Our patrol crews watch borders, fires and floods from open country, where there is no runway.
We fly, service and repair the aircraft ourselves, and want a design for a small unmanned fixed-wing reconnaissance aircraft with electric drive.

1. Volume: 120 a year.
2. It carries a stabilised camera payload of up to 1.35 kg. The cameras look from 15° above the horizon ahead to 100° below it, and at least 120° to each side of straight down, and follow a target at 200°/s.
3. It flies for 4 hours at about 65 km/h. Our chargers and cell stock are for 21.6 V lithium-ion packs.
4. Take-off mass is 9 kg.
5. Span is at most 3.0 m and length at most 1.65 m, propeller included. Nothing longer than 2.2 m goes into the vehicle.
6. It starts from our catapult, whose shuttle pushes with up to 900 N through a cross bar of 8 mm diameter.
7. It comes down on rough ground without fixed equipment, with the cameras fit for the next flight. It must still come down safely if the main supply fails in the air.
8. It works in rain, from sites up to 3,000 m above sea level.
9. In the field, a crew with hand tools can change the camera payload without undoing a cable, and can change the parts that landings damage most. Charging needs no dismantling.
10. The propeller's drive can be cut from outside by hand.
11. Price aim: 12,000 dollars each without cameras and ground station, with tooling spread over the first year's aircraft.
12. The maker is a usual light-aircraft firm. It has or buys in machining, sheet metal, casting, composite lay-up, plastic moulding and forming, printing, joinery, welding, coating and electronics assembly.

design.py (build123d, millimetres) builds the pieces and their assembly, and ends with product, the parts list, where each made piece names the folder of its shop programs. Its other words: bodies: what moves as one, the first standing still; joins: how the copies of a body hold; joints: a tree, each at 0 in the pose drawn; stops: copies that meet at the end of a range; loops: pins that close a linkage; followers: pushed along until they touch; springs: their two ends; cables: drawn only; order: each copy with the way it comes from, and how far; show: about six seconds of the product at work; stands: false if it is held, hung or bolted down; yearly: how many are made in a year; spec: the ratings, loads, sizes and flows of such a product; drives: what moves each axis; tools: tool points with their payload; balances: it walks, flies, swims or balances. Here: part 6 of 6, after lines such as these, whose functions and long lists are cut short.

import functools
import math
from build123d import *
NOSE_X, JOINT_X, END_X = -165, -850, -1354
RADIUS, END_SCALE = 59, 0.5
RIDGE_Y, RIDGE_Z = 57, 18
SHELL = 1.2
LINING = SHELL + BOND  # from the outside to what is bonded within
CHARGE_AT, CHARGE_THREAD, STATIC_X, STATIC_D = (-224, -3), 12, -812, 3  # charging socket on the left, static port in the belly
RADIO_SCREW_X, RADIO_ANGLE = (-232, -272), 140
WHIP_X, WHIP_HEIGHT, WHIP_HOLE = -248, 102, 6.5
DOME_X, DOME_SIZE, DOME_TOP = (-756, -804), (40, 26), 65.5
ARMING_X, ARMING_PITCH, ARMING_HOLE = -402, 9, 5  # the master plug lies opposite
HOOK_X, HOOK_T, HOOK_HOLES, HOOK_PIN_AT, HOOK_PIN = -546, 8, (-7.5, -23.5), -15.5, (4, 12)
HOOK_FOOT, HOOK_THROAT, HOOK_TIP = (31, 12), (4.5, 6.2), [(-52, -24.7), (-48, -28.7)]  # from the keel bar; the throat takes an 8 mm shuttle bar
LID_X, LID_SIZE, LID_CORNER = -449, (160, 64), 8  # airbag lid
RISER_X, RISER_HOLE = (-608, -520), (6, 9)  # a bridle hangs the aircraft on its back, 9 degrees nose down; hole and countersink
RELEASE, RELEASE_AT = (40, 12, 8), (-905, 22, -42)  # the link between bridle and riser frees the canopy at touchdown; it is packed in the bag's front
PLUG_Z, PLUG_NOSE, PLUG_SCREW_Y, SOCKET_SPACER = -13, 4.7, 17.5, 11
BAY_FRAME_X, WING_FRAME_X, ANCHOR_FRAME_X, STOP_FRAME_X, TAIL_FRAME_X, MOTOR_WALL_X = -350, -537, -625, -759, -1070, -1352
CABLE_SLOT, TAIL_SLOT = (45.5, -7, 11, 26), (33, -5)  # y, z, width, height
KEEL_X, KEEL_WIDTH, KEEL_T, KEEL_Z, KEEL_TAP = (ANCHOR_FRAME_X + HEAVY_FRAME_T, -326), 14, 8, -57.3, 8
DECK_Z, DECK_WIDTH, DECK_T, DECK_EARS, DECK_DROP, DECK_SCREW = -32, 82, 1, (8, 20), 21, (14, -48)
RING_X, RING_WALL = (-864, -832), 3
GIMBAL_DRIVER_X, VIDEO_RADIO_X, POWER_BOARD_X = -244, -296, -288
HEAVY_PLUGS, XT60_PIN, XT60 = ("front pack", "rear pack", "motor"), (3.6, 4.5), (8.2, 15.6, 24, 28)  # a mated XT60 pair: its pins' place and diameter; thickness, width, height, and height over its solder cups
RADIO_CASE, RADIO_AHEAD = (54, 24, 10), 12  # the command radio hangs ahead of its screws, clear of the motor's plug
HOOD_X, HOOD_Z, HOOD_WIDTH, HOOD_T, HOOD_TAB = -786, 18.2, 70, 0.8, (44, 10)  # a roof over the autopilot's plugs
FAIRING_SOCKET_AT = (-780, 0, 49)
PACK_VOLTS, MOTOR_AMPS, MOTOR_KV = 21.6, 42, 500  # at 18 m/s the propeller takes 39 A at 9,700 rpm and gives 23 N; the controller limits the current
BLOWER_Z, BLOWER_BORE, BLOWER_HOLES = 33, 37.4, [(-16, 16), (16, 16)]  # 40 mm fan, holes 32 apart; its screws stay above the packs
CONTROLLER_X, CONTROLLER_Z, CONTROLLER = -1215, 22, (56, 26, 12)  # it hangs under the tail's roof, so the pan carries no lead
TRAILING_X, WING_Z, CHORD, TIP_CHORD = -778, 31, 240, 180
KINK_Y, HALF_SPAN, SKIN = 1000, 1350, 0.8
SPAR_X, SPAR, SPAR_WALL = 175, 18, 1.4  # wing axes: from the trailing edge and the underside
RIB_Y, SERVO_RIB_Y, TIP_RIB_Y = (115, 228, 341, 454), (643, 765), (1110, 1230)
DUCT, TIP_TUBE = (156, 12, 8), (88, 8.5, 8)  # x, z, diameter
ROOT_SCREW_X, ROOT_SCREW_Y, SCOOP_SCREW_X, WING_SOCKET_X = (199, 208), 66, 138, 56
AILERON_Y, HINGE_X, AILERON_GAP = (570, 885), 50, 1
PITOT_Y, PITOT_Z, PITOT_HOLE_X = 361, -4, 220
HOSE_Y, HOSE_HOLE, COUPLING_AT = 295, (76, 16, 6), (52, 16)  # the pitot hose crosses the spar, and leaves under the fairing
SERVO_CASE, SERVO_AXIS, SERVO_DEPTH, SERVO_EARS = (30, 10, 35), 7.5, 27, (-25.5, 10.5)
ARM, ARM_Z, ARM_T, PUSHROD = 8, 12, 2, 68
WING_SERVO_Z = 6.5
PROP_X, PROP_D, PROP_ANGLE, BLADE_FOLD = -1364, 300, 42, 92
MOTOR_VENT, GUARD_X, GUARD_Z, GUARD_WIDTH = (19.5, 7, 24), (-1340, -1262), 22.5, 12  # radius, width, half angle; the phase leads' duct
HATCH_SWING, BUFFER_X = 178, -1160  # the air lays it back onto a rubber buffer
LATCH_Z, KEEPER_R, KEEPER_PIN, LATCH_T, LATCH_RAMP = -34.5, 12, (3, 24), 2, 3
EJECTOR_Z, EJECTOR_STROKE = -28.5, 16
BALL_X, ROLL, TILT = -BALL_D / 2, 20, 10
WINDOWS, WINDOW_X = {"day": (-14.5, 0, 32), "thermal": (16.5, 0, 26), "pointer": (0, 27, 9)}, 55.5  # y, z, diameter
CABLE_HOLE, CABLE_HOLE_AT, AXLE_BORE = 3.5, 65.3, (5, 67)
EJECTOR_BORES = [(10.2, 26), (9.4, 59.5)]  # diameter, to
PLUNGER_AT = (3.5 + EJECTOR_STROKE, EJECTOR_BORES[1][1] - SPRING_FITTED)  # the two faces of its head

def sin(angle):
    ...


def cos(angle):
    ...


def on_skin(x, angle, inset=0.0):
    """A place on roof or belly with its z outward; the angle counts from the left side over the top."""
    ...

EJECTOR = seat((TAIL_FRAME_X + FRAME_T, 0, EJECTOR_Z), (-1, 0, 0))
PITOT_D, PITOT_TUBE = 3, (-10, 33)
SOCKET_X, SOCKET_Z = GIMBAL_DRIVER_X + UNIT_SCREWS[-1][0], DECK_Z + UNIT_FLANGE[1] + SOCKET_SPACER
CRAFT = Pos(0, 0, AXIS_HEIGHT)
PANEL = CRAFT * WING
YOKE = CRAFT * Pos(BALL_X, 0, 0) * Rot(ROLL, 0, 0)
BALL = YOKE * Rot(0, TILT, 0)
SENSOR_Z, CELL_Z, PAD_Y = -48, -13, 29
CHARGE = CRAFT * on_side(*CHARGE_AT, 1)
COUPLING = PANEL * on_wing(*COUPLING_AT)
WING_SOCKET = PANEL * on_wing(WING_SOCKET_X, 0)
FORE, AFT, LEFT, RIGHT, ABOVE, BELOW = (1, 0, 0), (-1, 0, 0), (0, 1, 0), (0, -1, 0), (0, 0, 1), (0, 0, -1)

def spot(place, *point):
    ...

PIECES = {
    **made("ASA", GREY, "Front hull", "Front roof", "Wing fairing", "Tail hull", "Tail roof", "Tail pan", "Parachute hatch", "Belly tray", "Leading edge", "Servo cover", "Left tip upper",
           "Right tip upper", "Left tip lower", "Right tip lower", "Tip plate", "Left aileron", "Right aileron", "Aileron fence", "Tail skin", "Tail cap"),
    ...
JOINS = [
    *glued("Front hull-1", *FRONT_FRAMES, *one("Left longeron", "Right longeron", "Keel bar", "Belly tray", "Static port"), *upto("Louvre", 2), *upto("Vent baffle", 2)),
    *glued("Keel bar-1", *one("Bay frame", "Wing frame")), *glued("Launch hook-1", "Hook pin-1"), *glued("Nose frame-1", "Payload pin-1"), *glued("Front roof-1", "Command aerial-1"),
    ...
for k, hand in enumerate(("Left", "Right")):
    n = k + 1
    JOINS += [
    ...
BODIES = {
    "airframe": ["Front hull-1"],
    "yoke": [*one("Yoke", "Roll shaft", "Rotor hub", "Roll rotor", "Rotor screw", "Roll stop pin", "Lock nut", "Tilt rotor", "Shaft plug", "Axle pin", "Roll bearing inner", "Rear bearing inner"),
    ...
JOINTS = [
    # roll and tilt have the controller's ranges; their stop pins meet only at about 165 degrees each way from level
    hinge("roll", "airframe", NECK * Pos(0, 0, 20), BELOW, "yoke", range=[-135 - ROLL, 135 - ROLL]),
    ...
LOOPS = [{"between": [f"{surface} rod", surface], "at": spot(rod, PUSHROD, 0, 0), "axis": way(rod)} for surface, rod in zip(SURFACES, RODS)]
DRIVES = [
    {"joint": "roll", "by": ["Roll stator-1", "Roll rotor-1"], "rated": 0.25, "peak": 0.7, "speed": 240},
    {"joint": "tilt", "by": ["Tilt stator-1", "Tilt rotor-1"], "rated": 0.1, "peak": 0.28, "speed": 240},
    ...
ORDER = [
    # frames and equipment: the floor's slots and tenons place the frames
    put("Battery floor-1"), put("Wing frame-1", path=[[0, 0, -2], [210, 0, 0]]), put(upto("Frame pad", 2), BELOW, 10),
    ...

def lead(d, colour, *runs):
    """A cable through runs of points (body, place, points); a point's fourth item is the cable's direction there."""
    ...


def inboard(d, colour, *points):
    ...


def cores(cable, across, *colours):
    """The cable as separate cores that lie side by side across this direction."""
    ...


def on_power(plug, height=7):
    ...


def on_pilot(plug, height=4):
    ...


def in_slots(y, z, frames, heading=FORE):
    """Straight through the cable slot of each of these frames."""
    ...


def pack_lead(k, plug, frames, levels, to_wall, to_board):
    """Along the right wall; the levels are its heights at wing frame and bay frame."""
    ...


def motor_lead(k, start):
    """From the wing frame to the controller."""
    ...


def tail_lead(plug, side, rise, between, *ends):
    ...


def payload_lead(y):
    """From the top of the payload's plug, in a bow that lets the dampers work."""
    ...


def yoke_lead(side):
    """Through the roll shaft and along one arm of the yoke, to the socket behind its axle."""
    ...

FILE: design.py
def ball_lead(side, camera_name):
    """From the plug in one axle, through its bore; the loop behind the cameras takes the tilt."""
    inward, y = (0, -side, 0), WINDOWS[camera_name][0]
    return lead(1.8, "black", ("yoke", YOKE, [(-2, side * CABLE_HOLE_AT, 0, FORE), (0.8, side * 61.5, 0, inward), (0, side * 54, 0, inward), (0, side * 38, 0, inward)]),
                ("ball", BALL, [(-7, side * 31.2, 1.5, (-1, 0, 0.3)), (-22, side * 31.2, 6), (-42, side * 31.2, 7, AFT), (-50, side * 24, 3), (-46, y, -3), (-39, y, -4, FORE)]))


def aerial_lead(k):
    """From the autopilot to the fairing's plug, in a coil that lets the fairing rise 200."""
    r, (x, _, z) = 20 - 2.2 * k, FAIRING_SOCKET_AT
    coil = [(-829 + turn / 60, -r * sin(turn), 28 - r * cos(turn)) for turn in range(0, 500, 45)]
    return inboard(2, "black", (*on_pilot(f"aerial {k + 1}"), AFT), (HOOD_X - 4, 8 + 6 * k, 11.5, AFT), (-818, 11 + 2 * k, 5 + k), *coil, (-812, 3 * k - 5, z + 1 - k), (x - 18, 3 * k - 1.5, z + 4, FORE))


def wing_lead(side):
    z, out = DUCT[1] - 1, (0, side, 0)
    return cores(lead(1.2, "", ("airframe", PANEL, [(WING_SOCKET_X + 7.5, side * 2, 15.5, FORE), (WING_SOCKET_X + 16, side * 2, 12), (WING_SOCKET_X + 28, side * 3, 7), (DUCT[0] - 14, side * 5, z, FORE),
                                                    (DUCT[0], side * 20, z, out), (DUCT[0], side * 650, z, out), (HINGE_X + PUSHROD + 22.5, side * 665, WING_SERVO_Z, AFT)])), (1, -side, 0), *SERVO_CORES)


def bridle_leg(x, angle):
    """Flat webbing from an eye of the keel bar, taped along the belly, and in through the gap ahead of the hatch to the ground release."""
    taped = [tuple(on_skin(x - 22 * k, 270 + (angle - 270) * k / 3, -0.9).position) for k in (1, 2, 3)]
    gap, y, z = on_skin(BRIDLE_GAP_X, angle, SHELL / 2).position
    return inboard(1.2, "grey", (x, 0, KEEL_Z + KEEL_T, BELOW), (x, 0, KEEL_Z + 2.4, BELOW), (x - 5, 0, -RADIUS - 0.9, AFT), *taped,
                   *((*on_skin(at, angle, -0.9).position, AFT) for at in (x - 90, JOINT_X, gap + 3)), (gap, y, z, (-0.3, -cos(angle), -sin(angle))), (gap - 6, y - 3, z + 6),
                   (RELEASE_AT[0] + RELEASE[0] / 2, y, RELEASE_AT[2] + RELEASE[2] / 2, AFT))


# Supply: two packs in parallel, 21.6 V (25.2 V full), 50 A at most, on XT60 plugs of the power board, whose shunt measures the current. The charging socket reaches them through a 15 A fuse.
#   21.6 V, 42 A: power board > arming plug (pulling it cuts the propeller's drive) > motor controller > three phases > motor.
#   21.6 V, 15 A fuse: packs, or the 11.1 V backup cell, each through a diode > master plug (pulling it cuts all else) > five branches, each with a fuse of its own that opens first.
#     The 12 V rail keeps the cell charged, and the autopilot reads its voltage.
#   12 V, 5 A for 3.5, 5 A fuse: video radio, command radio, and by a transistor the blower.
#   7.4 V, twice 5 A for 4, 4 A fuses: one rail > two tail servos, the other > wing plug > two aileron servos; either > diodes > processor and latch servo (2 A, after the others have come to rest).
#   5 V, 1 A, 1 A fuse: autopilot's headers > air data module, and by the fairing's plug two satellite receivers, whose compasses have an I2C bus each.
#   21.6 V, 3 A fuse: gimbal driver > payload socket and plug > roll motor, roll encoder, and 12 V and a serial bus by the left pivot's plug > tilt driver > tilt motor, tilt encoder, gyro.
# Grey, white and black leads are jackets with several cores.
# Signals: autopilot > servos, motor controller (which also brakes), radios and gimbal driver; command radio > film aerial under the roof;
#   both cameras and the pointer > video switch > right pivot's plug (with their 12 V) > payload plug > video radio > whip aerial. No axis has a brake.
WALL_Y, SLOTTED, BRIDLE_GAP_X = CABLE_SLOT[0], (STOP_FRAME_X, ANCHOR_FRAME_X, WING_FRAME_X, BAY_FRAME_X), -868.4
LINK_X, LINK_Z = [ARMING_X + k * ARMING_PITCH / 2 for k in (1, -1)], RIDGE_Z - 4
SERVO_CORES, PAIR, PHASES = ("brown", "red", "orange"), ("red", "black"), ("red", "yellow", "blue")
CONTROLLER_ENDS, CONTROLLER_MIDDLE = [CONTROLLER_X + k * CONTROLLER[0] / 2 for k in (-1, 1)], CONTROLLER_Z - CONTROLLER[2] / 2
RADIO_ENDS = [sum(RADIO_SCREW_X) / 2 + RADIO_AHEAD + k * RADIO_CASE[0] / 2 for k in (-1, 1)]
MOTOR_FEED = [[(*Vector(on_power("motor", XT60[3])) + Vector(0, XT60_PIN[0] * k / 2, 0), ABOVE), (-288, -27 + 1.2 * k, 40), (-316, -23 + k, 46), (-337, -34 + k, 34), (-339, -43 + k, 11),
               *in_slots(k - WALL_Y, 0, [BAY_FRAME_X], AFT)] for k in (2, -2)]
CABLES = [
    # motor
    *pack_lead(0, "front pack", SLOTTED[2:3], (0, -7), [(-592, -16, 24.5, (-2.2, 0), RIGHT), (-589, -39, 20.5, (-2.2, 0)), (-574, -44, 6, (-1, -1.8))], [(-334, -49, 4, (0, -2)), (-331, -46, 22, (-2.2, 0)), (-320, -35, 37, (-0.5, 3))]),
    *pack_lead(1, "rear pack", SLOTTED[:3], (-7, -13.5), [(-784, -12, 23, (-2.2, 1)), (-797, -31, 12, (-2.2, 0)), (-788, -43, -3, (-1, -1.8))], [(-329, -49, -8, (0, -2)), (-323, -49, 10, (0, -2)), (-314, -47, 24, (-2.2, 0)), (-305, -38, 36, (-1.8, 1.5))]),
    inboard(4, "red", *MOTOR_FEED[0], (-383, -WALL_Y, 1, AFT), (LINK_X[0], -WALL_Y, LINK_Z, ABOVE)),
    motor_lead(0, [(LINK_X[1], -WALL_Y, LINK_Z, BELOW), (-422, -50, 1)]),
    motor_lead(1, [*MOTOR_FEED[1], (-400, -51, -1)]),
    *cores(inboard(3.5, "", (GUARD_X[0] - 1, 0, GUARD_Z + 2.9, FORE), (GUARD_X[1] + 2, 0, GUARD_Z + 2.9, FORE), (CONTROLLER_ENDS[0], 0, CONTROLLER_MIDDLE, FORE)), LEFT, *PHASES),
    # supply of the rest
    *(inboard(2.5, "red", (*Vector(on_power("master", 11)) + Vector(2.5 * k, 0, 0), ABOVE), (-304 + k, 8, 28 + k), (-320 + k, 30 + k, 22), (-336, 43 + 1.3 * k, 8), *in_slots(WALL_Y + 1.3 * k, 2, [BAY_FRAME_X], AFT),
              (x + 12, WALL_Y + 1.3 * k, 2, AFT), (x, WALL_Y + 1.3 * k, LINK_Z, ABOVE)) for k, x in zip((1, -1), LINK_X)),
    *cores(inboard(2, "", (*spot(CRAFT.inverse() * CHARGE, 0, 0, -16), RIGHT), (-232, 30, 12), (-268, 14, 32), (-308, -14, 27), (-320, -23, 18), (*on_power("charge", 11), BELOW)), (1, 0, 1), *PAIR),
    *cores(inboard(2, "", (BAY_FRAME_X + 10, 4, CELL_Z + 15.5, ABOVE), (-332, 4, 9.5, FORE), (-310, 2, 14), (-278, -12, 24), (*on_power("cell", 11), BELOW)), LEFT, *PAIR),
    *cores(inboard(1.5, "", (*on_power("gimbal", 11), ABOVE), (-245, 16, 20), (-238, 27, 4), (-239, 28, -18), (GIMBAL_DRIVER_X, 20, -25, RIGHT)), FORE, *PAIR),
    *cores(inboard(1.5, "", (*on_power("video"), ABOVE), (-272, 44, 14), (-274, 46.3, 3), (-278, 44, -10), (VIDEO_RADIO_X + 8, 22, -20, RIGHT)), FORE, *PAIR),
    *cores(inboard(1.5, "", (*on_power("command"), ABOVE), (-272, 24, 36), (-279, 0, 48), (-277, -19, 47), (RADIO_ENDS[0], -25, 42, FORE)), (1, 0, 1), *PAIR),
    *cores(inboard(1.5, "", (*on_power("blower"), ABOVE), (-292, 35, 28), (-322, 31, 34), (BAY_FRAME_X + 17, 19.5, BLOWER_Z, RIGHT)), (1, 0, 1), *PAIR),
    inboard(4, "grey", (*on_pilot("servos", 11), AFT), (-798, 25, -31), (-793, 42, -19), *in_slots(WALL_Y, -14.5, SLOTTED), (-325, 49.5, -8), (-319, 49.5, 10), (-313, 47, 24), (-301, 40, 28), (*on_power("servos", 11), BELOW)),
    # signals
    inboard(3, "grey", (*on_pilot("power", 6), AFT), (-792, 0, 7), (-796, 28, -4), (-784, 44, -9.5), *in_slots(WALL_Y, -10, SLOTTED), (-335, 49, -5), (-330, 49.5, 9), (-327, 47, 18), (-317, 41, 19), (*on_power("autopilot"), BELOW)),
    *(inboard(2, "white", (*on_pilot("radios"), AFT), (-781, 36, -3, LEFT), *in_slots(WALL_Y + y, -6, SLOTTED), *ends) for y, ends in (
        (-2.2, [(-335, 35, 4), (-326, 27, 30), (-310, 14, 47), (-284, -12, 51), (-273, -28, 43), (RADIO_ENDS[0], -31, 37, FORE)]),
        (0, [(-330, 42.5, -10), (-314, 41, -15), (VIDEO_RADIO_X - 6, 22, -20, RIGHT)]),
        (2.2, [(-330, 45, -12), (-314, 44.5, -16), (-270, 43.5, -16), (-258, 32, -22), (GIMBAL_DRIVER_X - 10, 20, -25, RIGHT)]))),
    inboard(2.5, "black", (VIDEO_RADIO_X + 26, -17, -18, FORE), (-250, -22, -13), (-238, -20, 2), (-244, -8, 28), (WHIP_X, 0, RADIUS - 8, ABOVE)),
    inboard(1.8, "black", (RADIO_ENDS[1] - 9, -23.5, 43, (0, 1, 0.8)), (-223, -14, 49), (-226, 0, 49.5), (-229, 18, 49.5), (*on_skin(-231, 60, LINING + 0.5).position, (0, 1, 0.3))),
    *cores(inboard(1.2, "", (*on_pilot("wing", 10), AFT), (-808, -4, -15), (-810, -4, 20, ABOVE), (-790, -2, 39), (-762, 0, 41), (*spot(CRAFT.inverse() * WING_SOCKET, -18, 0, 4), FORE)), LEFT, *SERVO_CORES * 2),
    aerial_lead(0), aerial_lead(1),
    inboard(2, "black", (DOME_X[0], 0, RADIUS, BELOW), (-761, 0, 53), (FAIRING_SOCKET_AT[0] + 8, 0, 53, AFT)),
    inboard(2, "black", (DOME_X[1], 0, RADIUS, BELOW), (-803, 6, 55.5), (-798, 12, 53), (-785, 14, 52.5, FORE), (FAIRING_SOCKET_AT[0] + 3, 9, 53, RIGHT)),
    inboard(2, "white", (*on_pilot("air data"), AFT), (-780, -16, -41), (-776, -8, -47), (STOP_FRAME_X - 8, -6, SENSOR_Z, FORE)),
    *tail_lead("left tail", 1, 3, [(-825, 39, -10)], (-1088, 34, -12), (-1096, 25, -22), (-1100, 16.5, -17.5)),
    *tail_lead("right tail", -1, 4.3, [(-812, 18, -32), (-822, -28, -26), (-842, -43, -5)], (-1088, -34, -10), (-1094, -24, -21), (-1100, -16.5, -17.5)),
    *tail_lead("motor", 1, -3, [(-825, 42, -14)], (-1100, 28, -22), (-1128, 22, -24), (-1166, 10, -14), (-1176, 6, 7), (CONTROLLER_ENDS[1], 6, CONTROLLER_MIDDLE, AFT)),
    *cores(inboard(1.2, "", (*on_pilot("latch", 9), AFT), (-814, 12, -22), (RING_X[0] + SERVO_DEPTH, 0, LATCH_Z, AFT)), ABOVE, *SERVO_CORES),
    *wing_lead(1), *wing_lead(-1),
    # payload
    inboard(2, "black", (SOCKET_X - 6, 6, PLUG_Z, AFT), (VIDEO_RADIO_X + 26, 6, DECK_Z + 16.5, AFT)),
    inboard(3, "grey", (SOCKET_X - 6, -6, PLUG_Z, AFT), (GIMBAL_DRIVER_X - 2, -6, DECK_Z + 12, BELOW)),
    *cores(inboard(1, "", *payload_lead(9), (-209, 16, 2), (-201, 20, 0, FORE), (-186, 20, 0, FORE)), (0, 1, 0), *PHASES),
    inboard(1.5, "white", *payload_lead(-9)[:2], (-214, -10, 13), (-201, -10, 17.3, FORE), (-196, -10, 17.3, FORE), (-192, -13.2, 9.6, (0, -0.6, -0.8))),
    yoke_lead(1), yoke_lead(-1), ball_lead(1, "thermal"), ball_lead(-1, "day"),
    *cores(lead(0.7, "", ("ball", BALL, [(-35.5, 27.5, -7, LEFT), (-31, 31, -8.5), (-19, 30.6, -11.5), (-14, 33.4, -12, LEFT), (-13.4, 36.6, -11.6)])), ABOVE, *PHASES),
    *(lead(1, "white", ("ball", BALL, points)) for points in (
        [(-10.5, -41, -13), (-13.4, -38, -12.2), (-14, -33.4, -12, LEFT), (-19, -30.6, -13.5), (-36, -24, -22), (-42, 0, -22), (-37, 19, -19), (-35.5, 20, -11, ABOVE)],  # tilt encoder
        [(-19, 0, 22.5, AFT), (-23.2, 0.6, 19.5), (-27, 2, 14.8), (-33, 6, 14.5), (-35.5, 12, 11, BELOW)],  # gyro
        [(-4, 0, 28, AFT), (-17, 0, 28, AFT), (-23.6, -0.7, 20, BELOW), (-25, -1, 16.8), (-29, -2.5, 16), (-34, -6, 15.8), (-35.5, -9, 11, BELOW)],  # pointer
        [(-27, 10, -13, BELOW), (-30, 4, -18), (-35, -6, -16.5), (-35.5, -9, -11, ABOVE)], [(-27, -18, -15, BELOW), (-31.5, -18, -19.5, AFT), (-35.5, -18, -11, ABOVE)])),  # cameras
    # hoses of pitot tube and static port, the airbag lid's lanyard, and the parachute's bridle
    lead(3, "white", ("airframe", PANEL, [(CHORD + PITOT_TUBE[0], PITOT_Y, PITOT_Z, AFT), (PITOT_HOLE_X, PITOT_Y, 0.4, (-1, 0, 1.2)), (211, PITOT_Y - 6, 9), (204, RIB_Y[2] + 1, 11, RIGHT), (194, HOSE_Y + 18, 18),
                                          (SPAR_X + 9, HOSE_Y + 6, 20.45), (SPAR_X, HOSE_Y, 20.45, (-1, -0.6, 0)), (SPAR_X - 9, HOSE_Y - 6, 20.45), (DUCT[0] + 2, HOSE_Y - 24, 17), (DUCT[0], RIB_Y[1] + 8, DUCT[1] + 2, RIGHT),
                                          (DUCT[0], 22, DUCT[1] + 2, RIGHT), (144, 11, 12, AFT), (120, 13, 10.4), (90, HOSE_HOLE[1], 8, AFT), (HOSE_HOLE[0], HOSE_HOLE[1], 14.5, (-1, 0, 0.9))]),
         ("airframe", COUPLING, [(11, 0, 4, AFT)])),
    lead(3, "white", ("airframe", COUPLING, [(-11, 0, 4, AFT)]), ("airframe", CRAFT, [(-782, 22, 39), (-814, 22, 20, BELOW), (-816, 6, -20), (-792, 6, -46), (STOP_FRAME_X - 8, 6, SENSOR_Z, FORE)])),
    inboard(3, "white", (STATIC_X, 0, 8.3 - RADIUS, ABOVE), (STATIC_X + 10, 0, -41, FORE), (-784, 0, -46), (STOP_FRAME_X - 8, 0, SENSOR_Z, FORE)),
    inboard(1, "black", (LID_X, 0, RADIUS - SHELL), (LID_X - 8, 0, RADIUS - SHELL - 0.5, AFT), (LID_X - 16, 0, RADIUS - SHELL - 1)),
    bridle_leg(RISER_X[0], 290), bridle_leg(RISER_X[1], 294),
]

product = {
    "name": "Electric mini reconnaissance aircraft",
    "yearly": 120,
    "pieces": PIECES,
    "bodies": BODIES,
    "joins": JOINS,
    "joints": JOINTS,
    "stops": [*({"joint": f"blade {n}", "at": at, "between": [f"Blade-{n}", "Propeller hub-1"]} for n in (1, 2) for at in (0, BLADE_FOLD)),
              {"joint": "hatch", "at": HATCH_SWING, "between": ["Parachute hatch-1", "Hatch buffer-1"]}, {"joint": "ejector", "at": EJECTOR_STROKE, "between": ["Plunger-1", "Ejector cap-1"]}],
    "loops": LOOPS,
    "followers": [{"joint": "ejector", "between": ["Plunger-1", "Hatch horn-1"], "toward": 1}],
    "springs": [{"copy": "Ejector spring-1", "from": ["airframe", spot(CRAFT * EJECTOR, 0, 0, EJECTOR_BORES[1][1])], "to": ["ejector", spot(CRAFT * EJECTOR, 0, 0, PLUNGER_AT[1])]}],
    "drives": DRIVES,
    "tools": [{"on": "Payload plate-1", "at": spot(YOKE), "payload_kg": 1.35}],
    "balances": True,
    "stands": False,  # it has no undercarriage, and lies in its launcher or on a cradle
    "cables": CABLES,
    "order": ORDER,
    "show": [
        {"move": {"propeller": 1080, "tilt": 50, "roll": -ROLL, "left tail": 15, "right tail": 15}, "seconds": 1.5, "steady": True},
        {"move": {"propeller": 2160, "roll": 80, "left aileron": 20, "right aileron": -20, "left tail": 20, "right tail": -20}, "seconds": 1.5, "steady": True},
        {"move": {"propeller": 3240, "roll": -110, "tilt": 80, "left aileron": -20, "right aileron": 20, "left tail": -20, "right tail": 20}, "seconds": 1.5, "steady": True},
        {"move": {"propeller": 3600, "roll": 0, "tilt": 0, "left aileron": 0, "right aileron": 0, "left tail": 0, "right tail": 0}, "seconds": 1},
        {"move": {"blade 1": 90, "blade 2": 90, "latch": 90}, "seconds": 0.5},
        {"move": {"hatch": 100}, "seconds": 0.8},
    ],
    "spec": {"size": [1376, 2 * HALF_SPAN, None], "grams": 9000, "volts": PACK_VOLTS, "run_hours": 4,
             "loads": [{"on": "Launch hook-1", "newtons": 900, "way": list(FORE), "at": spot(CRAFT, HOOK_X - HOOK_FOOT[0], 0, KEEL_Z - HOOK_THROAT[1])},
                       *({"on": "Keel bar-1", "newtons": 600, "way": list(BELOW), "at": spot(CRAFT, x, 0, KEEL_Z + KEEL_T)} for x in RISER_X)]},  # the parachute opens, on either leg
}
